**Background**

Marine survey teams and university groups inspect structures and collect small samples from workboats. Divers cannot go deep enough, and large hydraulic vehicles need a ship. They need a tethered, all-electric underwater observation vehicle (ROV) with a science skid, handled by two people and a small davit. We expect to build 25 a year.

**Goals**

- Work at 300 m in sea water.
- Hold position in a 1 m/s current from ahead, with a clump weight taking the long tether's drag; also move sideways and vertically without turning.
- Carry 5 kg (weight in water) of samples or tools, possibly all on one side, heeling less than 10°.
- Give colour video from straight up to straight down, still pictures, and light ahead and below.
- Float up by itself if power fails.
- Let a crew change a thruster or reach the electronics on deck with hand tools.

**Constraints**

- At most 1.7 m long, 0.9 m wide and 1.4 m high; at most 180 kg in air.
- Power at the vehicle: 120 V, 3.8 kW.
- Tether: the customers' 335 m cable, 20 mm in diameter, with 1.5 mm² power pairs and screened signal pairs. The surface console can regulate each pair.
- Lifting: four-leg sling with 12 mm shackles, legs at 45° or steeper; in an emergency, by the tether alone. Both at twice the loaded weight without yielding.
- It must stand unaided on deck and survive a sliding set-down.
- It carries a CTD logger, a transponder and a still camera, all in 108 mm round cases.
- Salt water, sun and rough handling; sealed to IP68.
- Build cost under US$40,000, without cameras and instruments.

The maker is a marine equipment workshop with general machining and fabrication. Casters, moulders, printers, composite and foam workers, finishers and board assemblers are within reach.

# The design

**Current, depth and the hook**

At 300 m the sea presses with 1025 × 9.81 × 300 = 3.0 MPa; I design the shells for 4.5. For the current I take the vehicle as a solid box 0.79 m wide and 1.27 m high: ½ × 1025 × 1.0 m² × 1² at a drag coefficient of 1 is about 510 N. My mass budget is 140 kg, but the pieces add up to nearer 160, so lifting loads use 165 kg with payload: 2 × 165 × 9.81 = 3.24 kN.

A 174 mm ducted propeller of 130 mm pitch at 25 rev/s should give about 0.29 × 1025 × 25² × 0.174⁴ = 170 N and ask 0.024 × 1025 × 25² × 0.174⁵ = 2.5 N m; both coefficients are assumed. Two facing aft give 340 N, too little. Four at the corners, set at 45°, would steer sideways as well, but push ahead with only 4 × 170 × 0.71 = 480 N. So four face straight aft for 680 N, and one lateral and one vertical thruster do the rest.

All six are alike, which the cost aim wants: 150 identical drives a year, apart from the propeller's hand. Each has a bought brushed 120 V motor, 0.53 N m at 7,500 rpm, whose 5:1 planetary stage gives 2.5 N m at 1,500 rpm. Speed control stays at the surface, one tether pair per motor. A pair has 670 m × 0.0175 / 1.5 = 7.8 Ω, so the console adds 4.2 A × 7.8 = 33 V. Six motors at 504 W, three 250 W lamps and a 30 W supply use the whole 3.8 kW.

**Two hulls, with water between them**

The electronics could go in one hull. For the same section it would need a 225 mm bore, and would lie on the centreline, just where the vertical thruster must breathe. I use two hulls, 332 mm apart, each in line with an upper thruster that plugs into its tail. The vertical thruster blows between them through a 220 mm well in the foam. The gap between the hulls is only 160 mm, which costs thrust.

The hulls are 6061 tube, 171.45 × 6.35 mm. Even an endless tube of this section buckles only at 2E/(1−ν²) × (t/D)³ = 7.9 MPa. The cans of the thrusters, camera and lamps are 107.95 mm tube, because the instruments come in 108 mm cases: one acetal saddle and one band then serve ten of the sixteen places. The long cans are thinned inside, between ribs, to a 101 mm bore, leaving 3.5 mm of wall at 4.5 × 107.95 / 6.95 = 70 MPa. Caps are turned pistons with O-rings and three radial screws, unevenly spaced so that a cap fits only one way. Aluminium that meets the sea is hard anodised, painted or both.

Buoyancy sits high and ballast low, so roll and pitch need no control. About 63 litres of 250 kg/m³ PVC foam, routed from 48 mm sheet, lift 63 × 0.775 = 49 kg. The height limit lets the stack rise to 1,206 mm, and the spare width takes an 88.9 mm tube float on each side. Nine stainless ballast plates weigh 0.68 kg each in water; taking them off makes room for 6.1 kg of payload.

**A frame that can hang from its cable**

The tether pulls on a bar between the top rails, 600 mm apart, through two ribs 54 mm from the middle. The moment is 1.62 kN × 246 mm = 398 N m. The ordinary frame tube, 31.75 × 1.6 mm, would see 366 MPa. A 38.1 × 3.96 mm bar sees 121, against 170 for 316L. In welded 6061, with about 115 MPa left beside the welds, the same bar would yield, so the frame is stainless. Sleeves on the top rails and stouter stern struts carry the moment onward. Short sleeves also carry the bow lifting eyes.

Tubes are bent, or sawn and coped, and plates are laser-cut, so 25 frames a year need little tooling beyond welding jigs. The tubes without bolts are sealed after welding and add buoyancy. The skid is of 25.4 mm tube, held to the frame by six hose clips over acetal spacers. Two folded 5052 trays are strapped beneath its runners. On deck the vehicle stands in them on six welded feet, each with a fore-and-aft gusset against sliding.

**Inside a thruster and the tilt unit**

At full ahead, thrust and sea pressure both push the propeller shaft inward: 170 N + 111 mm² × 3.0 MPa = about 500 N. A 6001 bearing takes it, clamped by the motor mount; a 6901 floats in front. Two lip seals enclose an oil chamber and run on a hard-chromed 11.9 mm track. A slotted acetal coupling forgives misalignment. The propellers are sintered PA12, since 75 of each hand a year would not repay two moulds. The ducts are turned from HDPE tube, with 2 mm outside the blade tips.

The camera needs perhaps 2 N m to turn against its lead, seals and imbalance. A 20:1 gearmotor at 120 rpm drives a 40-tooth bronze wheel by a single-start worm, for 18°/s and about 5 N m. The 4.5° lead angle should hold the camera without a brake. A disc-spring clutch slips at 7 N m when the camera is knocked. The sea pushes this 12 mm shaft in with 340 N, onto a 6000 bearing.

**Leads, building and service**

One moulded 8 mm lead runs from a hull's bow cap to each outside thruster, lamp and camera and to the tilt unit, mostly tied along rails and stays. Pole counts differ by voltage, so no plug fits a socket of another voltage. Two whips from the tether's termination are tied to a rod bail and a rail, away from the propellers.

The frame is welded, its vents are plugged, and it is coated first. Then come the saddles, the lateral and vertical thrusters, tilt unit, camera, bow lamps and hulls. The foam, lower thrusters, instruments, termination, floats and ballast follow; the skid goes on last, before the plugs. For service an upper drive draws out aft, any other thruster is unbanded whole with the skid taken off, the lateral one after the two lower ones, and a chassis slides out forward over its lamp. Nobody may work under a hung vehicle: two trestles taller than a thruster is long come with it, and carry it while the skid is off, one along each bottom rail so that the thrusters can come down between them.

**Against the brief**

- Size is met: 1,457 × 789 × 1,269 mm, over ballast, float straps and termination.
- Mass is met at an estimated 160 kg, though over my own budget.
- Depth is to be tested. The hulls and cans stand 4.5 MPa by calculation, but the bought shaft seals and lamp glasses are rated at 40 bar, only 1.3 times working pressure, so complete units must not be tested higher.
- Holding in 1 m/s, and moving sideways and vertically, are to be tested. The 680 N leaves out the inflow, 1 m/s against the blades' 25 × 0.13 = 3.25 m/s, and the hulls ahead of the upper ducts. The thrust left has to be worked out; below 510 N the propellers or the drag must change. The vertical thruster may give as little as 70 N.
- Payload of 5 kg is met by the ballast for tools taken down. On one side it heels the vehicle with 5 × 9.81 × 0.33 = 16 N m; with buoyancy an estimated 150 mm above mass, that is about 4°, to be tested. For samples gathered below the payload is missed: plates come off first and the vehicle dives (1.9 + 5) × 9.81 = 68 N light, which leaves 2 N of the 70 that the vertical thruster may give. Its thrust between the hulls has to be measured; it must prove well over 70 N, or the frame must widen, within the 900 − 789 = 111 mm left, so that the hulls can move apart; its bow struts hem them in now.
- Floating up is to be tested: I estimate 1.9 kg spare, trimmed in a tank.
- Camera travel is met; the stops lie at about 93° each way. A still camera, two bow lamps and a downward lamp meet the rest below 2 m, though the last stands a metre aft of the video camera, so its 60° flood reaches the spot under the camera only 1.05 / tan 30° = 1.8 m down. For nearer work a bow lamp must be turned down, which is to be tried. In the top 2 m the lamps stay off, so light is missed there in the dark. The CTD logger and the transponder are carried on saddles.
- Power is met at 3.8 kW in steady running, with no reserve; motors that start together draw more, so the console caps the six at (3,800 − 780) / 120 = 25 A together, which slows such starts. The tether must have eight power pairs, an earth core, three screened signal pairs and four cores for the lamp relays; the brief gives no numbers, so the buyer must confirm them.
- The tether lift is to be tested. The bar bends at 121 MPa, but the tether is anchored near the stern, so the vehicle hangs bow down and the slanting pull also twists the bar and its welded joints. Their combined stress has to be worked out first, and the cable's own strength checked against 3.24 kN. The sling is to be tested: I estimate 100 MPa in the rails at 45°, but 145 at 30°, so the brief's limit on the angle must be kept.
- Standing on deck isn't shown yet: the centre of mass has to be worked out, and must lie well inside the feet's 735 × 660 mm; the sliding set-down and deck service are to be tested.
- IP68, by vacuum and pressure, and life in salt water, sun and rough handling are to be tested.
- Cost is not costed; the pieces must be priced against the US$40,000 before release. Common thrusters, surface speed control, stock tube and the absence of moulds serve it.

Three more weaknesses stay open. The ducts have no guards against weed or rope. They also let fingers in, and that need is missed: both ends of each duct need a grille, whose cost in thrust must be measured. The blades turn 30 mm inside one end and 48 mm inside the other, so the bars must stand some 8 mm apart to keep a fingertip off them. Yet the four that face aft may lose at most 1 − 510 / 680 = 25% of their thrust, the current's share included, the vertical one can spare none, and no power is left to make it up. The bars' shape and spacing have to be worked out by pull tests with and without them. Until then the console's latching stop button, which cuts all power, stays pressed whenever a hand can reach a duct. The halogen lamps need water to cool them, so cut-outs switch them off in air. These open at 75 °C, which burns a hand, so the console keeps the lamps off until the depth sensor, zeroed on deck, reads 2 m, and whenever its reading fails. For the dark top 2 m it needs lamps that stay cool in air, or the buyer's leave to go without, which isn't in yet. The trays take the deck's knocks: they need wear strips, not yet in the model, or the buyer must say whether worn trays may be replaced.

The model below has no grilles, wider frame, cool lamps or wear strips, and these questions hold up its release. The trestles are still to be drawn too, each to carry the whole 160 kg. The limits on the motors' current and on the lamps are console settings, and change no part.

design.py (build123d, millimetres) builds the pieces and their assembly, and ends with product, the parts list, where each made piece names the folder of its shop programs. Its other words: bodies: what moves as one, the first standing still; joins: how the copies of a body hold; joints: a tree, each at 0 in the pose drawn; couples: gears, screws, belts and cables; cables: drawn only; order: each copy with the way it comes from, and how far; show: about six seconds of the product at work; yearly: how many are made in a year; spec: the ratings, loads, sizes and flows of such a product; drives: what moves each axis; tools: tool points with their payload; tolerances: datums, sizes and fits that matter, by piece. Part 1 of 5:

FILE: design.py
"""Tethered observation ROV with a science skid.

X points to starboard, Y from the stern to the bow, Z up from the deck that it stands on.
"""
import math

from build123d import *


SIDES = (-1, 1)  # port, starboard
THICK, PLATE, SHEET, THIN = 7.94, 6.35, 3.04, 1.52  # stock thicknesses
TUBE_WALL, BAR_WALL = 1.6, 3  # the bars carry the ballast, and flood
VENT_D, VENT_PLUG, VENT_INSET = 4, 6, 70  # the other tubes are airtight: their vents are plugged after welding
EDGE_BREAK = 0.4  # milled on the open edges of what is not tumbled
PITCH = {3: 0.5, 4: 0.7, 5: 0.8, 6: 1, 8: 1.25, 9: 1, 10: 1.5, 12: 1.5, 16: 1.5}
CLEAR = {3: 3.4, 4: 4.5, 5: 5.5, 6: 6.6, 8: 9, 10: 11}

# Skid
SKID_D, SKID_X, SKID_LENGTH, SKID_BEND = 25.4, 330, 1400, 165
SKID_LOW, SKID_TOP, SKID_POST_Y = 125, 408, 595
SKID_EAR = 6.3  # a coped end stops this far short of the axis of the tube that it meets

# Sample trays and their straps
TRAY_WIDTH, TRAY_HEIGHT, TRAY_FLOOR, TRAY_SLOPE, TRAY_Y = 76, 110, 840, 55, 700
TRAY_T, TRAY_DRAIN_D, TRAY_DRAINS = 1.9, 8, (-270, -90, 90, 270)
STRAP_T, STRAP_WIDTH, STRAP_Y = 1.5, 55, (365, 925)
BRIDGE_Y, BRIDGE_STEM, BRIDGE_GUSSET = (*STRAP_Y, 1100), 30, 55

# Crash frame
FRAME_D, FRAME_X, FRAME_BEND = 31.75, 300, 63.5
FRAME_STERN, FRAME_BOW, FRAME_TOP = -22, 1360, 1095
FRAME_LOW = SKID_TOP + (SKID_D + FRAME_D) / 2
BAR_D, BAR_EAR, BAR_Z, TOP_BAR_Y = 22.225, 11.5, 522, (70, 1270)
STRUT_D, STRUT_LEAN, STRUT_EAR, STRUT_Y = 25.4, 9.5, 9.6, (281, 935)
LEG_LEAN = 9  # two legs lead the thrust from the stern cradle into the bottom rails
STAY_LEAN, STAY_Y = 19, 1090  # two stays prop the bow cradle's arms and carry the leads down
STOUT_D, STOUT_EAR = 28.575, 8.5
DOUBLER_D, DOUBLER_WALL, DOUBLER_Y = 38.1, 3, (44, 320)
TETHER_BAR_WALL, TETHER_BAR_EAR = 3.96, 9.5
STERN_STRUT_WALL, STERN_STRUT_EAR = 2.5, 10.6
BOW_DOUBLER_LENGTH, CRADLE_STRUT_EAR = 110, 14.3  # a short doubler lies between each bow lifting eye and its strut
GUARD_Y, GUARD_SPAN, GUARD_HEIGHT, GUARD_BEND, GUARD_LEAN = 665, 380, 130, 50.8, 12  # two hoops rise above the foam and its rods

# Thrusters
UPPER_X, UPPER_Z, LOWER_X, LOWER_Z, THRUSTER_Y = 166, 918, 190, 633, 255
CRADLE_Z = (UPPER_Z + LOWER_Z - PLATE) / 2  # underside
STRUT_LENGTH = (FRAME_TOP - CRADLE_Z - PLATE) / math.cos(math.radians(STRUT_LEAN))
LEG_LENGTH = (CRADLE_Z - FRAME_LOW) / math.cos(math.radians(LEG_LEAN))
STAY_LENGTH = (CRADLE_Z - FRAME_LOW) / math.cos(math.radians(STAY_LEAN))
STAY_X = FRAME_X - STAY_LENGTH * math.sin(math.radians(STAY_LEAN))
CRADLE_X, ARM_WIDTH, ARM_END = 267, 34, 1128
DECK_Z, DECK_WIDTH = FRAME_LOW - PLATE / 2, 64
LATERAL_X, LATERAL_Y, VERTICAL_Y, VERTICAL_Z = -16, 544, 760, 570

# Saddles and bands
SADDLE_LENGTH, SADDLE_WIDTH, HULL_SADDLE_WIDTH, SADDLE_LAND = 50.8, 76, 110, 2
SADDLE_SHORT, SADDLE_TALL = 75, UPPER_Z - CRADLE_Z - PLATE  # axis to foot
SADDLE_SLOT, SADDLE_SCREW_Z = 20.4, 18
SHORT_SEAT, TALL_SEAT, HULL_SEAT = (7.5, 46), (44, 39), (20, 64)  # a band's round seat: the web under the housing, the radius
INSERT_D, INSERT_LENGTH, INSERT_THREAD = 9, 12, 13  # the screws clamp steel inserts, so the acetal's creep can't slacken them
DECK_BAR_Y = (452, VERTICAL_Y - SADDLE_SHORT - PLATE - STOUT_D / 2)  # two tubes carry the lateral and the vertical thruster
DOWEL_D, DOWEL_HOLE, DOWEL_LENGTH, DOWEL_PROUD = 5, 4.9, 10, 2.5  # a dowel clocks a housing and takes its thrust
NECK_STATION = STRUT_Y[0] - THRUSTER_Y  # where the saddle lies along a hull's neck, and along a can
CAN_STATION = NECK_STATION + SADDLE_LENGTH + 0.2
BAND_T, BAND_WIDTH, BAND_GRIP, HOSE_BAND_T, HOSE_BAND_WIDTH = 0.8, 19, 0.2, 0.6, 14
LINER_T = 1.2  # a rubber lining keeps each stainless band off its aluminium housing

# Pressure housings: piston caps, held by radial screws outside the O-rings
CAN_D, CAN_ID, CAN_BORE = 107.95, 95.25, 96
CAN_LENGTH, CAMERA_CAN_LENGTH, LAMP_CAN_LENGTH = 260, 160, 110
CAN_RELIEF_D, CAN_RELIEFS = 101, ((34, 66), (88, 124), (136, 226))  # a long can's wall is thinned between ribs
HULL_D, HULL_ID, HULL_BORE, HULL_LENGTH = 171.45, 158.75, 160, 615
CORD, GLAND_DEPTH, GROOVE_WIDTH = 3.5, 2.8, 4.8
CAN_GROOVES, CAN_SPIGOT, HULL_GROOVES, HULL_SPIGOT = (17,), 26, (17, 25), 34
CAP_SCREW_Z, CAP_SINK_D = 6.5, 9.4
CAP_THREAD, FACE_THREAD, SMALL_THREAD, ANODE_THREAD, NOSE_THREAD, STUD_THREAD, OIL_PLUG_THREAD, CASE_THREAD = 9, 10, 7.5, 10, 10, 13, 10, 16  # depths
CAN_SCREWS = HULL_SCREWS = (90, 200, 340)  # uneven, so that a cap fits one way only; all three lie clear of the saddle
PRY_SLOT, PRY_ROOT = 3, 1.5  # height, and how far its floor lies outside the seal bore
END_FLANGE, END_FLOOR, END_HOLLOW, VALVE_R = 10, 4, 68, 25
PORT_THREAD, TETHER_THREAD = 12, 16  # M12 x 1.5 and M16 x 1.5 bulkhead connector ports
NECK_LENGTH, TAIL_FLANGE, TAIL_BORE, TAIL_HOLLOW = 75, 20, 95, 124
TAIL_PORT_R, TAIL_PORT_ANGLE, TAIL_PORT_DEPTH, TAIL_PASSAGE = 70, 30, 15, 11
HULL_START = NECK_LENGTH + TAIL_FLANGE
HULL_END_Y = THRUSTER_Y + HULL_START + HULL_LENGTH
BOW_FLANGE, BOW_FLOOR, BOW_HOLLOW, BOW_PORT_R = 12, 10, 126, 44
BOW_PORTS = [(0, 0), *((BOW_PORT_R * math.cos(math.radians(a)), BOW_PORT_R * math.sin(math.radians(a))) for a in range(0, 360, 60))]

# Thruster drive, along its axis from the can's mouth; the propeller lies at -Z
DUCT_EXIT, DUCT_LENGTH, DUCT_BORE, DUCT_D = -150, 100, 178, 208
NOSE_TIP, NOSE_D, NOSE_LAND = -78, 56, -46
SHAFT_D, SHAFT_TIP, SHAFT_END, SHAFT_COLLAR = 12, -142, 39, 15
TRACK_D, PROP_SEAT_D, PROP_SEAT_END = 11.9, 11, -90  # the bearing passes over the hard-chromed track, and the lips over the pin hole
SEAL_WIDTH, OUTER_SEAL_D, INNER_SEAL_D, INNER_SEAL_Z = 7, 26, 22, -48
BACKING_T, BACKING_BORE = 2.5, 12.6  # a steel ring backs each outer seal against the sea
FRONT_BEARING_Z, REAR_BEARING_Z = -35, 16  # 6901 and 6001
CLIP_Z, CLIP_GROOVE_D, CLIP_GROOVE_WIDTH = REAR_BEARING_Z + 8, 9, 1.15  # DIN 6799
SPIDER_ARM, SPIDER_THREAD, DUCT_SCREW_R, OIL_PLUG_Z, OIL_SEAT_R = 9, 12, 21, -56, 26
PROP_D, PROP_PITCH, PROP_BLADES, PROP_HUB_D, PROP_Z, PROP_HUB, HUB_WASHER = 174, 130, 4, 32, -126, 34, 4
PROP_EDGE, PROP_SECTIONS = 1.3, ((13, 24, 7), (30, 38, 6), (55, 54, 4.5), (89, 64, 3))  # radius, chord, thickness
PIN_D, PIN_LENGTH, PROP_PIN_Z, SHAFT_PIN_Z, MOTOR_PIN_Z = 4, 20, -96, 33, 51
COUPLING_D, COUPLING_Z, COUPLING_LENGTH, COUPLING_SLOT = 22, 28, 28, 7.3
MOUNT_D, MOUNT_BORE, MOTOR_Z, MOTOR_D, MOTOR_LENGTH = 76, 24, 60, 80, 160  # 30 of it is the planetary stage
MOTOR_PILOT, MOTOR_BOLT_R = 40, 32

# Window port of the camera and the lamps
WINDOW_D, WINDOW_T, CUSHION_T, APERTURE, PORT_FLANGE = 80, 20, 0.5, 62, 24  # seat for a DIN 7080 sight glass
SEAT_D, SEAT_DEPTH, GASKET_T = 80.2, 23, 3  # centres a glass whose edge is ground to 80 h10; a soft gasket keeps the bezel off it
BACKUP_T, WINDOW_GROOVE_WIDTH = 1.3, GROOVE_WIDTH + 1.4  # a back-up ring closes the gap on the O-ring's dry side
WINDOW_FLOOR, WINDOW_GROOVE, WINDOW_GROOVE_D = SEAT_DEPTH - PORT_FLANGE, 6 - PORT_FLANGE, WINDOW_D + 2 * GLAND_DEPTH
WINDOW_Z = WINDOW_FLOOR - CUSHION_T - WINDOW_T  # the water presses it onto the cushion
BEZEL_BORE, BEZEL_SCREW_R, BEZEL_SCREWS = 70, 48.4, (45, 135, 225, 315)
CARRIER_D, CARRIER_BORE, CARRIER_SCREW_R, UNIT_SCREW_R = 92, 45, 39, 30
CARRIER_BACK = CAN_SPIGOT + SHEET
REFLECTOR_FLANGE, REFLECTOR_BACK, REFLECTOR_BOSS_D, REFLECTOR_THROAT = 8, 50, 44, 20
HOLDER_D, HOLDER_T, HOLDER_SCREW_R, BULB_PITCH = 42, 10, 16, 6.35  # G6.35
CUT_OUT_R, CUT_OUT_HEIGHT = 34.5, 14
BOW_LAMP_X, BOW_LAMP_Y, BOW_LAMP_Z = FRAME_X - PLATE / 2 - SADDLE_SHORT, 1275, 758  # low enough for a chassis to draw out over it
BOW_LAMP_AIM, AIM_STEP = 30, 30  # downward; a ring of holes in its wing gives the other angles
DOWN_LAMP_Y, DOWN_LAMP_Z, DOWN_LAMP_BANDS = 105, SKID_TOP - CAN_STATION, (SKID_TOP, 492)
SHADE_D, SHADE_ROOT, SHADE_ANGLE, SHADE_BEND = 200, 114, 45, 4
LAMP_POST_Y, LAMP_POST_TOP, GUSSET_T, GUSSET_X = DOWN_LAMP_Y + SADDLE_SHORT, 521, 4.76, 30
CROSS_TUBE_Y = (LAMP_POST_Y + PLATE + SKID_D / 2, 290, 688, 900, 1235)

# Tilt unit, along the tilt axis from the case's face; the camera lies at +Z
TILT_Y, CASE_HALF, CASE_DROP, CASE_DEPTH, ISOLATOR_T = 1150, 40, 68, 70, 1
TILT_Z = CRADLE_Z - ISOLATOR_T - CASE_HALF
HUB_D, HUB_FLANGE, HUB_BOSS_D, HUB_BOSS, HUB_GAP, HUB_PIN_Z = 76, 8, 24, 16, 1, 9
HUB_FACE = HUB_GAP + HUB_BOSS + HUB_FLANGE
TILT_X = -SADDLE_SHORT - HUB_FACE
STOP_R, STOP_PIN_D, STOP_ANGLE = 32, 6, 104
MODULE, WHEEL_TEETH, WORM_D, WHEEL_WIDTH, WHEEL_Z, BACKLASH = 1.25, 40, 16, 10, -34, 0.12
LEAD_ANGLE = math.degrees(math.asin(MODULE / WORM_D))
WORM_LEAD = math.pi * MODULE / math.cos(math.radians(LEAD_ANGLE))
WHEEL_D = WHEEL_TEETH * WORM_LEAD / math.pi
WORM_Y = -(WHEEL_D + WORM_D) / 2
WORM_THREAD, WORM_SHOULDER, WORM_BEARING_D, WORM_BEARING_WIDTH = 12, 22, 21, 5  # half lengths; 6801
WORM_FLOOR, WORM_END, WORM_SLOT = WORM_SHOULDER + WORM_BEARING_WIDTH + 0.2, 35, 6
CAVITY_D, CAVITY_FLOOR, BUSH_D, BUSH_LENGTH, BUSH_FLANGE_D, BUSH_FLANGE = 58, -24, 16, 7, 22, 2
TILT_BEARING_BORE, TILT_BEARING_D, TILT_BEARING_WIDTH, TILT_BEARING_Z = 10, 26, 8, -68  # a 6000 takes the 340 N with which the sea pushes the shaft in
TILT_FLOAT, HUB_SEAT_D, HUB_SEAT_Z = 0.3, 11, 2  # the shaft is stepped down, so that the lips pass over the pin hole
CLUTCH_D, CLUTCH_T, CLUTCH_GAP, CLUTCH_NUT = 16, 1.75, 2.05, 8  # the disc spring is 2.45 free and presses with 2800 N; greased with the worm, the clutch is set to slip at 7 N m
POT_BORE, POT_T, POT_PIN_R, POT_PIN_D, POT_PIN_DEPTH = 14, 8, 21, 3, 7  # it rides on the shaft, and a pin in a slot keeps it from turning
COVER_FACE, COVER_D, COVER_T, COVER_SCREW_R, COVER_GROOVE = -59, 78, 12, 34, -66
GEARMOTOR_D, GEARMOTOR_LENGTH, GEARMOTOR_SCREW_R, GEARMOTOR_FLANGE = 22, 68, 14.8, 3
MOTOR_CAN_D, MOTOR_CAN_BORE, MOTOR_CAN_DEPTH, MOTOR_CAN_END = 46, 38, 90, 14
MOTOR_CAN_FLANGE_D, MOTOR_CAN_FLANGE, MOTOR_CAN_SCREW_R, MOTOR_CAN_THREAD = 63.5, 6, 27.5, 8
FACE_SEAL_D, FACE_GROOVE_WIDTH, FACE_GROOVE_DEPTH = 43, 2.7, 1.55
CASE_SCREWS = [(x, z) for x in (-28, 28) for z in (-14, -50)]
WIRE_HOLE_D, WIRE_HOLE_R, WIRE_HOLE_ANGLE = 5, 15.2, 135

# Flotation
SLAB_T, SLAB_EDGE, FOAM_STERN, FOAM_BOW = 48, 10, 350, 922
SLAB_COUNT = 4  # the top one floats the skid
BELLY_COUNT, BELLY_START, BELLY_CORNER = 4, 62, 20  # short slabs under the keel, inside the frame, float the stern's motors
SLAB_STERN_X, SLAB_BOW_X, BASE_SLAB_X, STERN_CORNER, BOW_CORNER = 244, 222, 250, 60, 40
WELL_D, KEEL_LENGTH, KEEL_X = 220, 290, 91  # the well is wider than the vertical thruster's duct
ROD_Y, ROD_LENGTH, FOAM_ROD_D, LOAD_PLATE_D = (385, 895), 470, 14, 48
FOAM_BOTTOM, FOAM_TOP = UPPER_Z - SLAB_T, UPPER_Z + SLAB_T * (2 + SLAB_COUNT)
FLOAT_D, FLOAT_WALL, FLOAT_X, FLOAT_Z, FLOAT_Y, FLOAT_LENGTH = 88.9, 3, 349, 1012, 372, 880  # it buckles at 66 bar
PLUG_HEAD, PLUG_SPIGOT, PLUG_BORE, FLOAT_STRAP_Y = 14, 20, 83.2, (570, 1120)
PLUG_HOLLOW, PLUG_FLOOR = 74, 8

# Fittings
RAIL_CLAMP_Y = (107, 163, 1130)
BALLAST_LENGTH, BALLAST_WIDTH, BALLAST_T, BALLAST_BEVEL, BALLAST_GAP, BALLAST_BOLT_X = 350, 44.45, 6.35, 45, 8, 100
BOW_BALLAST_Y = 1050  # between the bottom rails, out of the camera's view
EYE_D, EYE_Z, EYE_R = 16, 56, 20  # over each strut, for a 12 mm shackle; a four-leg sling clears the foam down to 30 degrees
TETHER_Y, TETHER_POT_D, TETHER_SCREW_R, TETHER_PLATE_X = 140, 70, 43, 54
INSTRUMENT_X, INSTRUMENT_Y, STILL_X, STILL_Z = 240, (395, 880), 195, 290

# Harness
LEAD_D, WHIP_D, WIRE_D, RISER_Y = 8, 12, 3, 1055
WHIP_Y, WHIP_TIE_Y, WHIP_LANE = 240, 188, 35  # the whips are tied to a bail and a rail, so that no free length reaches a propeller
BAIL_D, BAIL_Z, BAIL_DROP, BAIL_BEND, BAIL_TIE_X, BAIL_TIE_Z = 9.525, 1070, 80, 40, 55, 1006
RAIL_LANES, STAY_LANES = (-22, 2, 26), (-30, 0, 30)  # where three leads lie round a bottom rail and round a stay
TIE_Y = {-1: (360, 490, 740, 870, 1010), 1: (740, 830, 1010)}
SKID_TIE_X, BAR_TIE_X, CRADLE_TIE_X, STAY_TIE_AT, ARM_TIE_Y, CAMERA_TIE_AT = (80, 190), (-60, 80, 210), (-38, 38), (110, 250), 1118, 143

# Electronics, along the chassis from the bow cap's floor
CHASSIS_LENGTH, CHASSIS_WIDTH, CHASSIS_DROP, CHASSIS_SIDE, CHASSIS_END = 400, 106, 28, 13, 19
CHASSIS_SCREW_Y, CHASSIS_SCREW_Z, RING_T, STANDOFF = 40, 11, 10, 10
BOARD_T, BOARD_WIDTH, BOARD_MARGIN = 1.6, 96, 5
FUSE_BOARD_X, FUSE_BOARD_LENGTH, MAIN_BOARD_X, MAIN_BOARD_LENGTH = 338, 80, 126, 110
COMPASS_X, SUPPLY_X, MODULE_SCREW_Y, EARTH = 50, 252, 28, (388, -14)
FUSE_PLUGS = {"tether": (30, 0), "motor 1": (-30, -24), "motor 2": (-30, 0), "motor 3": (-30, 24)}
RELAY_PLUGS = {"mains": (2, -39), "switches": (47, 4), "leak": (47, 27), "lamp 1": (-46, -20), "lamp 2": (-46, 2), "lamp 3": (-46, 24)}
SENSOR_PLUGS = {"supply": (47, -24), "tether": (47, 2), "leak": (47, 26), "tilt": (-47, -26), "camera": (-47, -8),
                "still": (-47, 9), "depth": (-47, 27), "compass": (-22, 41)}

UP, DOWN, FORE, AFT, STARBOARD, PORT = map(Vector, ((0, 0, 1), (0, 0, -1), (0, 1, 0), (0, -1, 0), (1, 0, 0), (-1, 0, 0)))
STANDING = (Align.CENTER, Align.CENTER, Align.MIN)
CUT = Mode.SUBTRACT


# ---------------------------------------------------------------- where the units lie

def seat(origin, z=UP, y=FORE):
    """A place given by its origin and the ways of its Z and Y."""
    return Location(Plane(origin, x_dir=Vector(y).cross(Vector(z)), z_dir=z))


def polar(radius, angle):
    return radius * math.cos(math.radians(angle)), radius * math.sin(math.radians(angle))


def radial(radius, z, angles):
    """Places on a cylinder, each with its Z pointing outward."""
    return [Rot(0, 0, a) * Pos(radius, 0, z) * Rot(0, 90, 0) for a in angles]


def circle_of(radius, z, angles, flip=False):
    """Places on a bolt circle, with Z up, or down if flipped."""
    return [Pos(*polar(radius, a), z) * Rot(180 * flip, 0, 0) for a in angles]


FLIP = Rot(0, 180, 0)
# A housing's Z runs from its front mouth to its end cap, and its saddle lies at -Y.
UPPERS = [seat((s * UPPER_X, THRUSTER_Y, UPPER_Z), FORE, UP) for s in SIDES]
LOWERS = [seat((s * LOWER_X, THRUSTER_Y, LOWER_Z), FORE, DOWN) for s in SIDES]
LATERAL = seat((LATERAL_X, LATERAL_Y, DECK_Z + PLATE + SADDLE_SHORT), PORT, UP)
VERTICAL = seat((0, VERTICAL_Y, VERTICAL_Z), DOWN, FORE)
THRUSTERS = [*UPPERS, *LOWERS, LATERAL, VERTICAL]
CAMERA = seat((0, TILT_Y + CAMERA_CAN_LENGTH / 2, TILT_Z), AFT, STARBOARD)
DOWN_LAMP = seat((0, DOWN_LAMP_Y, DOWN_LAMP_Z), UP, AFT)
BOW_LAMPS = [seat((s * BOW_LAMP_X, BOW_LAMP_Y, BOW_LAMP_Z), (0, *polar(1, 180 - BOW_LAMP_AIM)), PORT * s) * Pos(0, 0, -LAMP_CAN_LENGTH / 2) for s in SIDES]
LAMPS = [DOWN_LAMP, *BOW_LAMPS]
WINDOWS = [CAMERA, *LAMPS]
LAMP_LENGTHS = (CAN_LENGTH, LAMP_CAN_LENGTH, LAMP_CAN_LENGTH)
END_CAPS = [at * Pos(0, 0, length) * FLIP for at, length in zip(THRUSTERS[2:] + WINDOWS, (*[CAN_LENGTH] * 4, CAMERA_CAN_LENGTH, *LAMP_LENGTHS))]
CAPS = [*THRUSTERS, *WINDOWS, *END_CAPS]
HULLS = [at * Pos(0, 0, HULL_START) for at in UPPERS]
BOW_CAPS = [at * Pos(0, 0, HULL_LENGTH) * FLIP for at in HULLS]
HULL_CAPS = [*HULLS, *BOW_CAPS]
CHASSIS = [seat((s * UPPER_X, HULL_END_Y - BOW_FLOOR, UPPER_Z - CHASSIS_DROP), UP, STARBOARD) for s in SIDES]
INSTRUMENTS = [seat((INSTRUMENT_X, y, DECK_Z + PLATE + SADDLE_SHORT), FORE, UP) for y in INSTRUMENT_Y]
STILL_CAMERA = seat((STILL_X, CROSS_TUBE_Y[-1], STILL_Z), AFT, PORT)
TILT = seat((TILT_X, TILT_Y, TILT_Z), STARBOARD, UP)  # its X points forward
WORM_SEAT = Pos(0, WORM_Y, WHEEL_Z) * Rot(0, -90, 0)  # in the case; Z points to the gearmotor
WORM = TILT * WORM_SEAT
TETHER = Pos(0, TETHER_Y, FRAME_TOP + THICK / 2)

TALL_SADDLES = [at * Pos(0, 0, z) for z, pair in ((NECK_STATION, UPPERS), (CAN_STATION, LOWERS)) for at in pair]
HULL_SADDLES = [at * Pos(0, 0, STRUT_Y[1] - THRUSTER_Y) for at in UPPERS]
SADDLES = [LATERAL * Pos(0, 0, CAN_STATION), VERTICAL * Pos(0, 0, CAN_STATION), CAMERA * Pos(0, 0, CAMERA_CAN_LENGTH / 2),
           *(DOWN_LAMP * Pos(0, 0, z - DOWN_LAMP_Z) for z in DOWN_LAMP_BANDS),
           *(at * Pos(0, 0, LAMP_CAN_LENGTH / 2) for at in BOW_LAMPS), *INSTRUMENTS, STILL_CAMERA]
ALL_SADDLES = SADDLES + TALL_SADDLES + HULL_SADDLES
DOWELLED = [k for k in range(1, len(SADDLES + TALL_SADDLES) + 1) if k != 5]  # by number; the downward lamp needs only one


def foot_screws(height, under=0.0):
    """A saddle's two screws, at its foot or that far under it."""
    return [Pos(0, -height - under, z) * Rot(90, 0, 0) for z in (-SADDLE_SCREW_Z, SADDLE_SCREW_Z)]


def saddle_holes(plate, saddles):
    """Where the screws of these saddles pass through the plate at that place."""
    return [tuple((plate.inverse() * at * screw).position)[:2] for at in saddles for screw in foot_screws(0)]


STERN_CRADLE, BOW_CRADLE = (Pos(0, y, CRADLE_Z) for y in STRUT_Y)
DECK = Pos(SADDLES[0].position.X, sum(DECK_BAR_Y) / 2, DECK_Z)
DECK_POST = seat((0, VERTICAL_Y - SADDLE_SHORT, FRAME_LOW), AFT, UP)
LAMP_WINGS = [seat((s * FRAME_X + PLATE / 2, BOW_LAMP_Y, BOW_LAMP_Z), PORT, DOWN) for s in SIDES]
LAMP_POST = seat((0, LAMP_POST_Y + PLATE, SKID_TOP), AFT, UP)
HANGER = seat((STILL_X + SADDLE_SHORT, CROSS_TUBE_Y[-1], SKID_TOP), STARBOARD, UP)
RAIL_OFFSET = (SKID_X - FRAME_X, SKID_TOP - FRAME_LOW)
FLOAT_OFFSET = (FLOAT_X - FRAME_X, FLOAT_Z - FRAME_TOP)
RAIL_SPAN, FLOAT_SPAN = math.hypot(*RAIL_OFFSET), math.hypot(*FLOAT_OFFSET)
RAIL_CLAMPS = [seat((s * FRAME_X, y, FRAME_LOW), FORE * s, (s * RAIL_OFFSET[0], 0, RAIL_OFFSET[1])) for s in SIDES for y in RAIL_CLAMP_Y]
FLOAT_CLAMPS = [seat((s * FRAME_X, y, FRAME_TOP), FORE * s, (s * FLOAT_OFFSET[0], 0, FLOAT_OFFSET[1])) for s in SIDES for y in FLOAT_STRAP_Y]


# ---------------------------------------------------------------- features

def profile(points, plane=Plane.XY):
    """A sketch through the corners (u, v) or (u, v, radius)."""
    with BuildSketch(plane) as sketch:
        Polygon(*[p[:2] for p in points], align=None)
        for u, v, *radius in points:
            if radius:
                fillet(sketch.vertices().sort_by_distance((u, v))[0], radius[0])
    return sketch.sketch


def both_sides(points):
    """The corners of an outline's right half, followed by their mirror images."""
    return [*points, *((-u, *rest) for u, *rest in reversed(points))]


def belt(circles, gap=0.0):
    """The face inside a taut belt round the circles (u, v, radius), which are listed anticlockwise."""
    angles = [math.degrees(math.atan2(b[1] - a[1], b[0] - a[0]) - math.acos((a[2] - b[2]) / math.dist(a[:2], b[:2])))
              for a, b in zip(circles, circles[1:] + circles[:1])]
    on = lambda c, angle: Vector(c[:2]) + Vector(polar(c[2] + gap, angle))
    with BuildSketch() as sketch:
        with BuildLine():
            for k, c in enumerate(circles):
                CenterArc(c[:2], c[2] + gap, angles[k - 1], (angles[k] - angles[k - 1]) % 360)
                Line(on(c, angles[k]), on(circles[(k + 1) % len(circles)], angles[k]))
        make_face()
    return sketch.sketch


def turn(points, mode=Mode.ADD):
    """Revolves the outline (radius, z), closed along the axis."""
    revolve(profile([(0, points[0][1]), *points, (0, points[-1][1])], Plane.XZ), Axis.Z, mode=mode)


def rod(d, z0, z1, mode=Mode.ADD):
    with Locations((0, 0, z0)):
        Cylinder(d / 2, z1 - z0, align=STANDING, mode=mode)


def groove(root, z, width):
    """A groove in an outer diameter, down to the diameter root."""
    revolve(profile([(root / 2, z), (root / 2 + 6, z), (root / 2 + 6, z + width), (root / 2, z + width)], Plane.XZ), Axis.Z, mode=CUT)


def holes(places, d, depth=None):
    with Locations(*places):
        Hole(d / 2, depth)


def pointed_holes(places, d, depth):
    """Blind holes whose full diameter goes that deep, with a 118 degree drill point under it."""
    holes(places, d, depth)
    with Locations(*(at * Pos(0, 0, -depth) * FLIP for at in places)):
        Cone(d / 2, 0, 0.3 * d, align=STANDING, mode=CUT)


def tapped(places, d, depth):
    """Blind metric threads, drilled three pitches deeper."""
    holes(places, d, depth)
    holes(places, round(d - PITCH[d], 1), depth + 3 * PITCH[d])


def break_edges(part):
    """Chamfers the outline of the lowest and the highest face."""
    faces = part.faces().sort_by(Axis.Z)
    chamfer(faces[0].outer_wire().edges() + faces[-1].outer_wire().edges(), EDGE_BREAK)


def cap_screw_seats(d, z, angles):
    with Locations(*radial(d / 2, z, angles)):
        CounterSinkHole(CLEAR[4] / 2, CAP_SINK_D / 2, 18, 90)


def flange(edge, width, angle, length, t):
    """Bends a flange up from the place edge, whose X points outward; the inner radius is one thickness."""
    centre, out = Vector(0, 2 * t), Vector(polar(length, angle))
    outer, inner = (centre + Vector(polar(r, angle - 90)) for r in (2 * t, t))
    with BuildSketch(Plane(edge * Rot(90, 0, 0))) as section:
        with BuildLine():
            CenterArc(centre, 2 * t, -90, angle)
            CenterArc(centre, t, -90, angle)
            Polyline(outer, outer + out, inner + out, inner)
            Line((0, 0), (0, t))
        make_face()
    extrude(section.sketch, width / 2, both=True)


def spigot(bore, length, z=0):
    """A piston cap's outline from its shoulder: a land for the screws, the seal diameter, a lead-in."""
    return [(bore / 2 + 0.85, z), (bore / 2 + 0.85, z + 10.5), (bore / 2 - 0.05, z + 11.5),
            (bore / 2 - 0.05, z + length - 1.5), (bore / 2 - 0.6, z + length)]


def mouth(bore, length, inside):
    """The bore for such a cap: wide past the screw holes, so that they can't nick the O-ring."""
    return [(bore / 2 + 1.5, 0), (bore / 2 + 1, 0.5), (bore / 2 + 1, 12), (bore / 2, 15), (bore / 2, length + 2), (inside / 2, length + 3)]


def cap_seal(bore, grooves, angles, z=0):
    """A piston cap's O-ring grooves and radial threads."""
    for at in grooves:
        groove(bore - 2 * GLAND_DEPTH, z + at, GROOVE_WIDTH)
    tapped(radial(bore / 2 + 0.85, z + CAP_SCREW_Z, angles), 4, CAP_THREAD)


def pry_slots(bore, z=0):
    """Two opposed slots under a piston cap's shoulder, in which a screwdriver's blade is twisted to lift it."""
    with Locations(*(Rot(0, 0, angle) * Pos(bore / 2 + PRY_ROOT, 0, z) for angle in (0, 180))):
        Box(bore, bore, PRY_SLOT, align=(Align.MIN, Align.CENTER, Align.MAX), mode=CUT)


# ---------------------------------------------------------------- frame and skid

def bent_tube(d, corners, radius, vent):
    with BuildPart() as part:
        with BuildLine() as path:
            FilletPolyline(*corners, radius=radius)
        with BuildSketch(Plane(path.line @ 0, z_dir=path.line % 0)):
            Circle(d / 2)
            Circle(d / 2 - TUBE_WALL, mode=CUT)
        sweep(path=path.line)
        holes([vent], VENT_D, VENT_PLUG)
    return part.part


def vent_of(span, d=SKID_D):
    return Pos(VENT_INSET - span / 2, 0, d / 2)


def strut_vent(d=STRUT_D):
    return Pos(VENT_INSET, 0, d / 2)


def coped_tube(d, wall, span, cope_d, ear, bolts=()):
    """A tube along X between two others, whose axes stand span apart. It has a vent, unless bolts cross it and let it flood."""
    with BuildPart() as part:
        with BuildSketch(Plane.YZ):
            Circle(d / 2)
            Circle(d / 2 - wall, mode=CUT)
        extrude(amount=span / 2 - ear, both=True)
        holes([(s * span / 2, 0) for s in SIDES], cope_d)
        if bolts:
            holes([(x, 0) for x in bolts], CLEAR[6])
        else:
            holes([vent_of(span, d)], VENT_D, VENT_PLUG)
    return part.part


HOOP_LEG, HOOP_HEIGHT, RUNNER_LEG = (FRAME_BOW - FRAME_STERN) / 2, FRAME_TOP - FRAME_LOW, SKID_TOP - SKID_LOW + SKID_D / 2
FRAME_BAR = (BAR_D, BAR_WALL, 2 * FRAME_X, FRAME_D, BAR_EAR, (-BALLAST_BOLT_X, BALLAST_BOLT_X))
TETHER_BAR, DECK_BAR = (DOUBLER_D, TETHER_BAR_WALL, 2 * FRAME_X, DOUBLER_D, TETHER_BAR_EAR), (STOUT_D, TUBE_WALL, 2 * FRAME_X, FRAME_D, STOUT_EAR)
STERN_STRUT = (STRUT_LENGTH, STRUT_LEAN, FRAME_D, STERN_STRUT_WALL, DOUBLER_D, STERN_STRUT_EAR)
CRADLE_STRUT = (STRUT_LENGTH, STRUT_LEAN, STRUT_D, TUBE_WALL, DOUBLER_D, CRADLE_STRUT_EAR)
POST_SPAN = SKID_TOP - SKID_LOW
SKID_RAIL, SKID_POST, CROSS_TUBE = ((SKID_D, TUBE_WALL, span, SKID_D, SKID_EAR) for span in (SKID_LENGTH, POST_SPAN, 2 * SKID_X))
HOOP_VENT, RUNNER_VENT, GUARD_VENT = Pos(HOOP_LEG - VENT_INSET, 0, FRAME_D / 2), Pos(0, 0, SKID_D / 2), Pos(0, GUARD_HEIGHT, STRUT_D / 2)
DOUBLER_LENGTH = DOUBLER_Y[1] - DOUBLER_Y[0]


def make_frame_hoop():
    corners = [(HOOP_LEG, 0), (0, 0), (0, HOOP_HEIGHT), (HOOP_LEG, HOOP_HEIGHT)]
    return bent_tube(FRAME_D, corners, FRAME_BEND, HOOP_VENT)


def doubler_tube(length):
    with BuildPart() as part:
        rod(DOUBLER_D, 0, length)
        holes([(0, 0)], DOUBLER_D - 2 * DOUBLER_WALL)
    return part.part


def make_rail_doubler():
    # Slid over a stern hoop's top leg and welded at both ends, it carries the tether's moment to the strut
    return doubler_tube(DOUBLER_LENGTH)


def make_bow_doubler():
    # Slid over a bow hoop's top leg and welded at both ends, it takes the sling's slanting pull off the rail's thin wall
    return doubler_tube(BOW_DOUBLER_LENGTH)


GUARD_COPES = [Pos(s * (GUARD_SPAN + STRUT_D) / 2, 0) * Rot(0, s * 90, 0) for s in SIDES]


def make_foam_guard():
    hoop = bent_tube(STRUT_D, both_sides([(GUARD_SPAN / 2, STRUT_EAR), (GUARD_SPAN / 2, GUARD_HEIGHT)]), GUARD_BEND, GUARD_VENT)
    with BuildPart() as part:
        add(hoop)
        holes(GUARD_COPES, FRAME_D, STRUT_D + 1)
    return part.part


def make_skid_runner():
    corners = [(-SKID_LENGTH / 2, RUNNER_LEG), (-SKID_LENGTH / 2, 0), (SKID_LENGTH / 2, 0), (SKID_LENGTH / 2, RUNNER_LEG)]
    return bent_tube(SKID_D, corners, SKID_BEND, RUNNER_VENT)


def make_runner_cap():
    with BuildPart() as part:
        rod(SKID_D, 0, THIN)
    return part.part


def make_frame_bar():
    return coped_tube(*FRAME_BAR)


def make_tether_bar():
    return coped_tube(*TETHER_BAR)


def make_deck_bar():
    return coped_tube(*DECK_BAR)


def make_skid_rail():
    return coped_tube(*SKID_RAIL)


def make_skid_post():
    return coped_tube(*SKID_POST)


def make_cross_tube():
    return coped_tube(*CROSS_TUBE)


def strut(length, lean, d=STRUT_D, wall=TUBE_WALL, cope_d=FRAME_D, ear=STRUT_EAR):
    """A tube along X from a cradle, where it is mitred, to the axis of a frame rail."""
    with BuildPart() as part:
        with BuildSketch(Plane.YZ.offset(-d)):
            Circle(d / 2)
            Circle(d / 2 - wall, mode=CUT)
        extrude(amount=d + length - ear)
        split(bisect_by=Plane((0, 0, 0), z_dir=polar(1, lean)))
        holes([(length, 0)], cope_d)
        holes([strut_vent(d)], VENT_D, VENT_PLUG)
    return part.part


def make_stern_strut():
    return strut(*STERN_STRUT)


def make_cradle_strut():
    return strut(*CRADLE_STRUT)


def make_cradle_leg():
    return strut(LEG_LENGTH, LEG_LEAN)


def make_cradle_stay():
    return strut(STAY_LENGTH, STAY_LEAN)


ROD_HOLES = [(0, y - at) for y, at in zip(ROD_Y, STRUT_Y)]


def make_stern_cradle():
    tab = ROD_HOLES[0][1] + 20
    with BuildPart() as part:
        extrude(profile(both_sides([(95, 9, 12), (120, -28, 8), (CRADLE_X, -28, 8), (CRADLE_X, 22, 12), (235, 79, 8), (140, 79, 8),
                                    (115, 54, 12), (20, 54, 12), (20, tab, 12)])), PLATE)
        break_edges(part)
        holes(saddle_holes(STERN_CRADLE, TALL_SADDLES), CLEAR[6])
        holes(ROD_HOLES[:1], 10)
    return part.part


BOW_CRADLE_HALF, CASE_PLACES = 28, [(TILT_X + z, TILT_Y - STRUT_Y[1] - x) for x, z in CASE_SCREWS]


def make_bow_cradle():
    # The port arm carries the tilt unit, and the starboard one the camera's lead
    tab, y = ROD_HOLES[1][1] - 20, BOW_CRADLE_HALF
    tongue, stay, end = (at - STRUT_Y[1] for at in (TILT_Y + CASE_HALF, STAY_Y, ARM_END))
    inner, outer, near, far = TILT_X - 2, TILT_X - CASE_DEPTH + 6, STAY_X - ARM_WIDTH / 2, STAY_X + ARM_WIDTH / 2
    with BuildPart() as part:
        extrude(profile([(20, tab, 12), (20, -y, 12), (CRADLE_X, -y, 8), (CRADLE_X, y, 8), (far, y, 16), (far, end, 4), (near, end, 4), (near, y, 16),
                         (inner, y, 16), (inner, tongue, 8), (outer, tongue, 8), (outer, stay + 20, 8), (-far, stay + 20, 8), (-far, stay - 20, 8),
                         (outer, stay - 60, 16), (outer, y, 16), (-CRADLE_X, y, 8), (-CRADLE_X, -y, 8), (-20, -y, 12), (-20, tab, 12)]), PLATE)
        break_edges(part)
        holes(saddle_holes(BOW_CRADLE, HULL_SADDLES), CLEAR[6])
        holes(CASE_PLACES, CLEAR[6])
        holes(ROD_HOLES[1:], 10)
    return part.part


DECK_ANODES = [(0, s * 70) for s in SIDES]


def make_thruster_deck():
    with BuildPart() as part:
        Box(DECK_WIDTH, DECK_BAR_Y[1] - DECK_BAR_Y[0] - STOUT_D, PLATE, align=STANDING)
        holes(saddle_holes(DECK, SADDLES[:1]), CLEAR[6])
        holes(DECK_ANODES, 6)
    return part.part


def make_deck_post():
    top = SADDLES[1].position.Z - FRAME_LOW + SADDLE_LENGTH / 2 + 3
    with BuildPart() as part:
        extrude(profile(both_sides([(SADDLE_WIDTH / 2, -12, 4), (SADDLE_WIDTH / 2, top, 8)])), PLATE)
        holes(saddle_holes(DECK_POST, SADDLES[1:2]), CLEAR[6])
    return part.part


def make_deck_gusset():
    with BuildPart() as part:
        extrude(profile([(0, 8), (STOUT_D, 8), (STOUT_D, 18, 4), (5, 76, 3), (0, 76)]), GUSSET_T)
        holes([(STOUT_D / 2, 0)], STOUT_D)
    return part.part


def make_bow_wing():
    root = FRAME_BOW - FRAME_D / 2 - BOW_LAMP_Y
    with BuildPart() as part:
        extrude(profile([(root, -48), (root, 48), (-32, 30, 24), (-32, -30, 24)]), PLATE)
        holes(circle_of(SADDLE_SCREW_Z, 0, range(0, 360, AIM_STEP)), CLEAR[6])
    return part.part


def make_instrument_lug():
    x, y = FRAME_X - FRAME_D / 2 - INSTRUMENT_X, SADDLE_LENGTH / 2 + 3
    with BuildPart() as part:
        extrude(profile([(x, -y), (x, y), (-SADDLE_WIDTH / 2, y, 8), (-SADDLE_WIDTH / 2, -y, 8)]), PLATE)
        holes([(0, s * SADDLE_SCREW_Z) for s in SIDES], CLEAR[6])
    return part.part


TETHER_SCREWS = (45, 135, 225, 315)


def make_tether_rib():
    # Rings the bar, and takes the moment of a slanting pull off the plate
    with BuildPart() as part:
        extrude(belt([(0, 0, DOUBLER_D / 2 + 9), (TETHER_Y - TOP_BAR_Y[0] + TETHER_PLATE_X - 8, 0, 11)]), PLATE)
        holes([(0, 0)], DOUBLER_D + 0.2)
    return part.part


def make_tether_plate():
    with BuildPart() as part:
        extrude(profile(both_sides([(TETHER_PLATE_X, TOP_BAR_Y[0] + DOUBLER_D / 2 - TETHER_Y), (TETHER_PLATE_X, TETHER_PLATE_X, 4)])), THICK)
        holes([(0, 0)], TETHER_POT_D + 0.6)
        holes(circle_of(TETHER_SCREW_R, 0, TETHER_SCREWS), 6)
    return part.part


def beside(d, angle=0, lead_d=LEAD_D):
    """Where a lead lies on a tube of the diameter d, that far round from Y."""
    return polar((d + lead_d) / 2 + 0.3, 90 - angle)


BAIL_X, BAIL_Y = UPPER_X - polar(TAIL_PORT_R, TAIL_PORT_ANGLE)[0], WHIP_Y - beside(BAIL_D, 0, WHIP_D)[1]
BAIL_ARM = Pos(0, TETHER_Y + TETHER_PLATE_X, FRAME_TOP - THICK / 2)  # the tether plate's lower front edge


def make_whip_bail():
    # Leads each whip down to its plug, on the side away from the duct's inlet
    with BuildPart() as part:
        with BuildLine() as path:
            FilletPolyline(*both_sides([(BAIL_X, -BAIL_DROP), (BAIL_X, 0)]), radius=BAIL_BEND)
        with BuildSketch(Plane(path.line @ 0, z_dir=path.line % 0)):
            Circle(BAIL_D / 2)
        sweep(path=path.line)
        chamfer(part.edges().group_by(Axis.Y)[0], 1)
    return part.part


def make_bail_arm():
    x, y = BAIL_Y - BAIL_ARM.position.Y, BAIL_Z - BAIL_ARM.position.Z
    with BuildPart() as part:
        extrude(profile([(-16, 0), (-16, -12, 4), (x, y - 9, 2), (x, y + 9, 2), (8, 0, 8)]), PLATE)
        holes([(x, y)], BAIL_D)
    return part.part


def make_lifting_eye():
    with BuildPart() as part:
        extrude(profile(both_sides([(EYE_R, DOUBLER_D / 3), (EYE_R, EYE_Z + EYE_R, EYE_R - 2)])), THICK)
        holes([(0, 0)], DOUBLER_D)
        holes([(0, EYE_Z)], EYE_D)
    return part.part


def make_skid_bracket():
    with BuildPart() as part:
        extrude(profile(both_sides([(SADDLE_WIDTH / 2, -29, 8), (SADDLE_WIDTH / 2, LAMP_POST_TOP - SKID_TOP, 8)])), PLATE)
        holes(saddle_holes(LAMP_POST, SADDLES[3:5]), CLEAR[6])
    return part.part


def make_gusset():
    with BuildPart() as part:
        extrude(profile([(0, 10), (48, 10, 2), (48, 16, 4), (5, 88, 3), (0, 88)]), GUSSET_T)
        holes([(SKID_D / 2, 0)], SKID_D)
    return part.part


def make_skid_hanger():
    with BuildPart() as part:
        extrude(profile(both_sides([(28, STILL_Z - SKID_TOP - SADDLE_WIDTH / 2, 8), (28, -60, 40), (18, -4)])), PLATE)
        holes([(0, 0)], SKID_D)
        holes(saddle_holes(HANGER, SADDLES[9:]), CLEAR[6])
    return part.part


BALLAST_LAND = 1  # blunts the bevel's edge
BALLAST_FOOT, BALLAST_HOLE = BALLAST_LENGTH - 2 * (BALLAST_T - BALLAST_LAND) * math.tan(math.radians(BALLAST_BEVEL)), 8


def make_ballast_plate():
    with BuildPart() as part:
        end = [(BALLAST_FOOT / 2, 0), (BALLAST_LENGTH / 2, BALLAST_T - BALLAST_LAND), (BALLAST_LENGTH / 2, BALLAST_T)]
        extrude(profile(both_sides(end), Plane.XZ), BALLAST_WIDTH / 2, both=True)
        chamfer(part.edges().group_by(Axis.Z)[-1], EDGE_BREAK)
        holes([(s * BALLAST_BOLT_X, 0) for s in SIDES], BALLAST_HOLE)
    return part.part


def make_ballast_spacer():
    with BuildPart() as part:
        rod(24, 0, BALLAST_GAP)
        holes([(0, 0)], CLEAR[6])
    return part.part


TRAY_INSIDE, TRAY_FLAP = TRAY_WIDTH - 2 * TRAY_T, 128
TRAY_HEEL = TRAY_FLOOR / 2 + 2 * TRAY_T * math.tan(math.radians(TRAY_SLOPE / 2))


def make_tray_floor():
    with BuildPart() as part:
        Box(TRAY_FLOOR, TRAY_INSIDE, TRAY_T, align=STANDING)
        for angle in (0, 180):
            flange(Rot(0, 0, angle) * Pos(TRAY_FLOOR / 2, 0), TRAY_INSIDE, TRAY_SLOPE, TRAY_FLAP, TRAY_T)
        chamfer(part.edges().filter_by(Axis.Y).sort_by(Axis.Z)[-4:], EDGE_BREAK)  # the two lips
        holes([(at, 0) for at in TRAY_DRAINS], TRAY_DRAIN_D)
    return part.part


def make_tray_side():
    with BuildPart() as part:
        extrude(profile(both_sides([(TRAY_HEEL + 4, 0, 6), (TRAY_HEEL + 4 + TRAY_HEIGHT / math.tan(math.radians(TRAY_SLOPE)), TRAY_HEIGHT, 2)])), TRAY_T)
        break_edges(part)
    return part.part


def make_tray_bridge():
    # A foot welded under the runner: it stands on the tray's floor, and keeps the tray from rolling
    x, stem, rail = TRAY_INSIDE / 2 - 0.4, BRIDGE_STEM / 2, SKID_LOW - STRAP_T
    with BuildPart() as part:
        extrude(profile(both_sides([(x - 6, TRAY_T), (x, TRAY_T + 6), (x, 14), (stem, 26, 10), (stem, TRAY_HEIGHT - 22, 10), (x, TRAY_HEIGHT - 8),
                                    (x, TRAY_HEIGHT - 2), (16, rail - 5)])), SHEET)
        holes([(0, rail)], SKID_D)
    return part.part


def make_bridge_gusset():
    # Stands along the runner and makes a T of each foot, which then bears a sliding set-down
    top = SKID_LOW - SKID_D / 2 - STRAP_T
    with BuildPart() as part:
        extrude(profile([(0, TRAY_T), (12, TRAY_T, 3), (BRIDGE_GUSSET, top - 8, 4), (BRIDGE_GUSSET, top), (0, top)]), SHEET)
    return part.part


# ---------------------------------------------------------------- saddles and spacers

def band_seat(d, web, radius):
    """The circle (u, v, radius) on which a band lies under a housing of the diameter d."""
    return 0, radius - web - d / 2, radius


SHORT_SADDLE = (CAN_D, SADDLE_WIDTH, SADDLE_SHORT, band_seat(CAN_D, *SHORT_SEAT))
TALL_SADDLE = (CAN_D, SADDLE_WIDTH, SADDLE_TALL, band_seat(CAN_D, *TALL_SEAT))
HULL_SADDLE = (HULL_D, HULL_SADDLE_WIDTH, SADDLE_TALL, band_seat(HULL_D, *HULL_SEAT))


def saddle_top(d, width):
    return -round(math.sqrt((d / 2) ** 2 - (width / 2 - SADDLE_LAND) ** 2))


def dowel_places(station):
    """Of the blind hole for a saddle's dowel, in a can's skin."""
    return radial(CAN_D / 2, station, (270,))


SADDLE_DOWEL, DOWEL_BED, DOWEL_SEAT = Pos(0, -CAN_D / 2) * Rot(-90, 0, 0), (DOWEL_HOLE, DOWEL_LENGTH - DOWEL_PROUD), (DOWEL_D + 0.2, DOWEL_PROUD + 0.2)
CAN_DOWELS, CAMERA_CAN_DOWELS, SHORT_CAN_DOWELS, TAIL_DOWELS = map(dowel_places, (CAN_STATION, CAMERA_CAN_LENGTH / 2, LAMP_CAN_LENGTH / 2, NECK_STATION))

def saddle(d, width, height, circle):
    """Keeps an aluminium housing off the stainless frame. Its band runs through the slot in its foot, and leaves the round seat there on a tangent."""
    with BuildPart() as part:
        extrude(profile(both_sides([(width / 2, -height), (width / 2, saddle_top(d, width))])), SADDLE_LENGTH / 2, both=True)
        holes([(0, 0)], d)
        with BuildSketch() as slot:
            with Locations(circle[:2]):
                Rectangle(2 * width, height, align=(Align.CENTER, Align.MAX))
                Circle(circle[2], mode=CUT)
        extrude(slot.sketch, SADDLE_SLOT / 2, both=True, mode=CUT)
        tapped(foot_screws(height), INSERT_D, INSERT_THREAD)
        if d == CAN_D:
            pointed_holes([SADDLE_DOWEL], *DOWEL_BED)
    return part.part


def make_saddle():
    return saddle(*SHORT_SADDLE)


def make_tall_saddle():
    return saddle(*TALL_SADDLE)


def make_hull_saddle():
    return saddle(*HULL_SADDLE)


SPACER_LENGTH = 25


def spacer(d, span, near, far, length, gap=0.0):
    """Fills the band between a frame rail and a tube of the diameter d; it ends near and far from their axes."""
    with BuildPart() as part:
        extrude(belt([(0, 0, FRAME_D / 2), (0, span, d / 2)], -gap), length)
        extrude(profile(both_sides([(d, near), (d, span - far)])), length, mode=Mode.INTERSECT)
        holes([(0, 0)], FRAME_D)
        holes([(0, span)], d)
    return part.part


def make_rail_spacer():
    return spacer(SKID_D, RAIL_SPAN, 9, 9.5, SPACER_LENGTH)


def make_float_spacer():
    # Welded to the top rail, so that the float can't swing round it; its edges stay clear of the strap
    return spacer(FLOAT_D, FLOAT_SPAN, 8, 30, PLATE, gap=1)


# ---------------------------------------------------------------- pressure housings

CAN_MOUTH, HULL_MOUTH = mouth(CAN_BORE, CAN_SPIGOT, CAN_ID), mouth(HULL_BORE, HULL_SPIGOT, HULL_ID)


def pressure_tube(d, length, bore, angles, dowels=(), reliefs=()):
    with BuildPart() as part:
        revolve(profile([(d / 2, length), (d / 2, 0), *bore, *((r, length - z) for r, z in reversed(bore))], Plane.XZ.rotated((0, 0, 15))), Axis.Z)
        for relief in reliefs:
            rod(CAN_RELIEF_D, *relief, CUT)
        for z in (CAP_SCREW_Z, length - CAP_SCREW_Z):
            cap_screw_seats(d, z, angles)
        if dowels:
            pointed_holes(dowels, *DOWEL_SEAT)
    return part.part


def make_can():
    return pressure_tube(CAN_D, CAN_LENGTH, CAN_MOUTH, CAN_SCREWS, CAN_DOWELS, CAN_RELIEFS)


def make_camera_can():
    return pressure_tube(CAN_D, CAMERA_CAN_LENGTH, CAN_MOUTH, CAN_SCREWS, CAMERA_CAN_DOWELS)


def make_short_can():
    return pressure_tube(CAN_D, LAMP_CAN_LENGTH, CAN_MOUTH, CAN_SCREWS, SHORT_CAN_DOWELS)


def make_hull_tube():
    return pressure_tube(HULL_D, HULL_LENGTH, HULL_MOUTH, HULL_SCREWS)


END_CAP = [(CAN_D / 2 - 5, -END_FLANGE), (CAN_D / 2, 5 - END_FLANGE), (CAN_D / 2, 0), *spigot(CAN_BORE, CAN_SPIGOT)]
END_CAP_HOLLOW = [(END_HOLLOW / 2, END_FLOOR), (END_HOLLOW / 2, CAN_SPIGOT)]
VALVE_PORT = Pos(0, VALVE_R, -END_FLANGE) * FLIP


def make_end_cap():
    with BuildPart() as part:
        turn(END_CAP)
        turn(END_CAP_HOLLOW, CUT)
        cap_seal(CAN_BORE, CAN_GROOVES, CAN_SCREWS)
        pry_slots(CAN_BORE)
        holes([Pos(), VALVE_PORT], PORT_THREAD)
    return part.part


PORT_CAP = [(CAN_D / 2 - 0.5, -PORT_FLANGE), (CAN_D / 2, 0.5 - PORT_FLANGE), (CAN_D / 2, 0), *spigot(CAN_BORE, CAN_SPIGOT)]
WINDOW_SEAT = [(WINDOW_GROOVE_D / 2 + 0.4, -PORT_FLANGE), (WINDOW_GROOVE_D / 2, 0.8 - PORT_FLANGE), (WINDOW_GROOVE_D / 2, GASKET_T - PORT_FLANGE),
               (SEAT_D / 2 + 0.4, GASKET_T - PORT_FLANGE), (SEAT_D / 2, GASKET_T + 0.8 - PORT_FLANGE), (SEAT_D / 2, WINDOW_FLOOR), (APERTURE / 2, WINDOW_FLOOR)]
CARRIER_RECESS = [(APERTURE / 2, CAN_SPIGOT - 5), (UNIT_SCREW_R + 4, CAN_SPIGOT - 5), (UNIT_SCREW_R + 4, CAN_SPIGOT)]
BEZEL_HOLES, CARRIER_HOLES = circle_of(BEZEL_SCREW_R, -PORT_FLANGE, BEZEL_SCREWS, flip=True), circle_of(CARRIER_SCREW_R, CAN_SPIGOT, (0, 180))


def make_port_cap():
    with BuildPart() as part:
        turn(PORT_CAP)
        turn([*WINDOW_SEAT, *CARRIER_RECESS], CUT)
        rod(WINDOW_GROOVE_D, WINDOW_GROOVE, WINDOW_GROOVE + WINDOW_GROOVE_WIDTH, CUT)
        cap_seal(CAN_BORE, CAN_GROOVES, CAN_SCREWS)
        pry_slots(CAN_BORE)
        tapped(BEZEL_HOLES + CARRIER_HOLES, 4, FACE_THREAD)
    return part.part


WINDOW = [(WINDOW_D / 2 - 0.6, 0), (WINDOW_D / 2, 0.6), (WINDOW_D / 2, WINDOW_T - 0.6), (WINDOW_D / 2 - 0.6, WINDOW_T)]


def make_camera_window():
    with BuildPart() as part:
        turn(WINDOW)
    return part.part


def make_bezel():
    with BuildPart() as part:
        rod(CAN_D, 0, SHEET)
        holes([(0, 0)], BEZEL_BORE)
        holes(circle_of(BEZEL_SCREW_R, 0, BEZEL_SCREWS), CLEAR[4])
    return part.part


def make_carrier():
    with BuildPart() as part:
        rod(CARRIER_D, 0, SHEET)
        holes([(0, 0)], CARRIER_BORE)
        holes(circle_of(CARRIER_SCREW_R, 0, (0, 180)), CLEAR[4])
        holes(circle_of(UNIT_SCREW_R, 0, (90, 270)), CLEAR[3])
    return part.part


REFLECTOR_TOP = CAN_SPIGOT + REFLECTOR_FLANGE
REFLECTOR = [(APERTURE / 2 - 0.7, 0), (APERTURE / 2 - 0.2, 0.5), (APERTURE / 2 - 0.2, CAN_SPIGOT), (CARRIER_D / 2, CAN_SPIGOT), (CARRIER_D / 2, REFLECTOR_TOP),
             (REFLECTOR_BOSS_D / 2, REFLECTOR_TOP), (REFLECTOR_BOSS_D / 2, REFLECTOR_BACK)]
REFLECTOR_BOWL = [(APERTURE / 2 - 2, 0), (24, 21, 40), (REFLECTOR_THROAT / 2, 36), (REFLECTOR_THROAT / 2, REFLECTOR_BACK)]
REFLECTOR_HOLES, HOLDER_HOLES = circle_of(CARRIER_SCREW_R, REFLECTOR_TOP, (0, 180)), circle_of(HOLDER_SCREW_R, REFLECTOR_BACK, (90, 270))
CUT_OUT = Pos(0, CUT_OUT_R, REFLECTOR_TOP)


def make_reflector():
    # Throws light and heat forward in a 60 degree flood; its flange leads the rest into the port cap, which the water cools
    with BuildPart() as part:
        turn(REFLECTOR)
        turn(REFLECTOR_BOWL, CUT)
        holes(REFLECTOR_HOLES, CLEAR[4])
        holes([CUT_OUT], 4, REFLECTOR_FLANGE)
        tapped(HOLDER_HOLES, 3, SMALL_THREAD)
    return part.part


SHADE_HEIGHT = (SHADE_D - SHADE_ROOT) / 2 * math.tan(math.radians(SHADE_ANGLE))


def make_shade():
    heel = SHADE_ROOT / 2 + THIN * math.tan(math.radians(SHADE_ANGLE / 2))
    lip = Vector(SHADE_D / 2, SHADE_HEIGHT) + Vector(polar(THIN, SHADE_ANGLE - 90))
    with BuildPart() as part:
        revolve(profile([(BEZEL_BORE / 2, 0), (SHADE_ROOT / 2, 0, SHADE_BEND), (SHADE_D / 2, SHADE_HEIGHT), (lip.X, lip.Y),
                         (heel, -THIN, SHADE_BEND + THIN), (BEZEL_BORE / 2, -THIN)], Plane.XZ), Axis.Z)
        holes(circle_of(BEZEL_SCREW_R, 0, BEZEL_SCREWS), CLEAR[4])
    return part.part


HULL_TAIL = [(CAN_D / 2, 0), (CAN_D / 2, NECK_LENGTH, 1), (HULL_D / 2, NECK_LENGTH, 2), (HULL_D / 2, HULL_START), *spigot(HULL_BORE, HULL_SPIGOT, HULL_START)]
TAIL_MOUTH = mouth(CAN_BORE, CAN_SPIGOT, TAIL_BORE)
TAIL_RECESS = [(TAIL_BORE / 2, HULL_START), (TAIL_HOLLOW / 2, HULL_START), (TAIL_HOLLOW / 2, HULL_START + HULL_SPIGOT)]
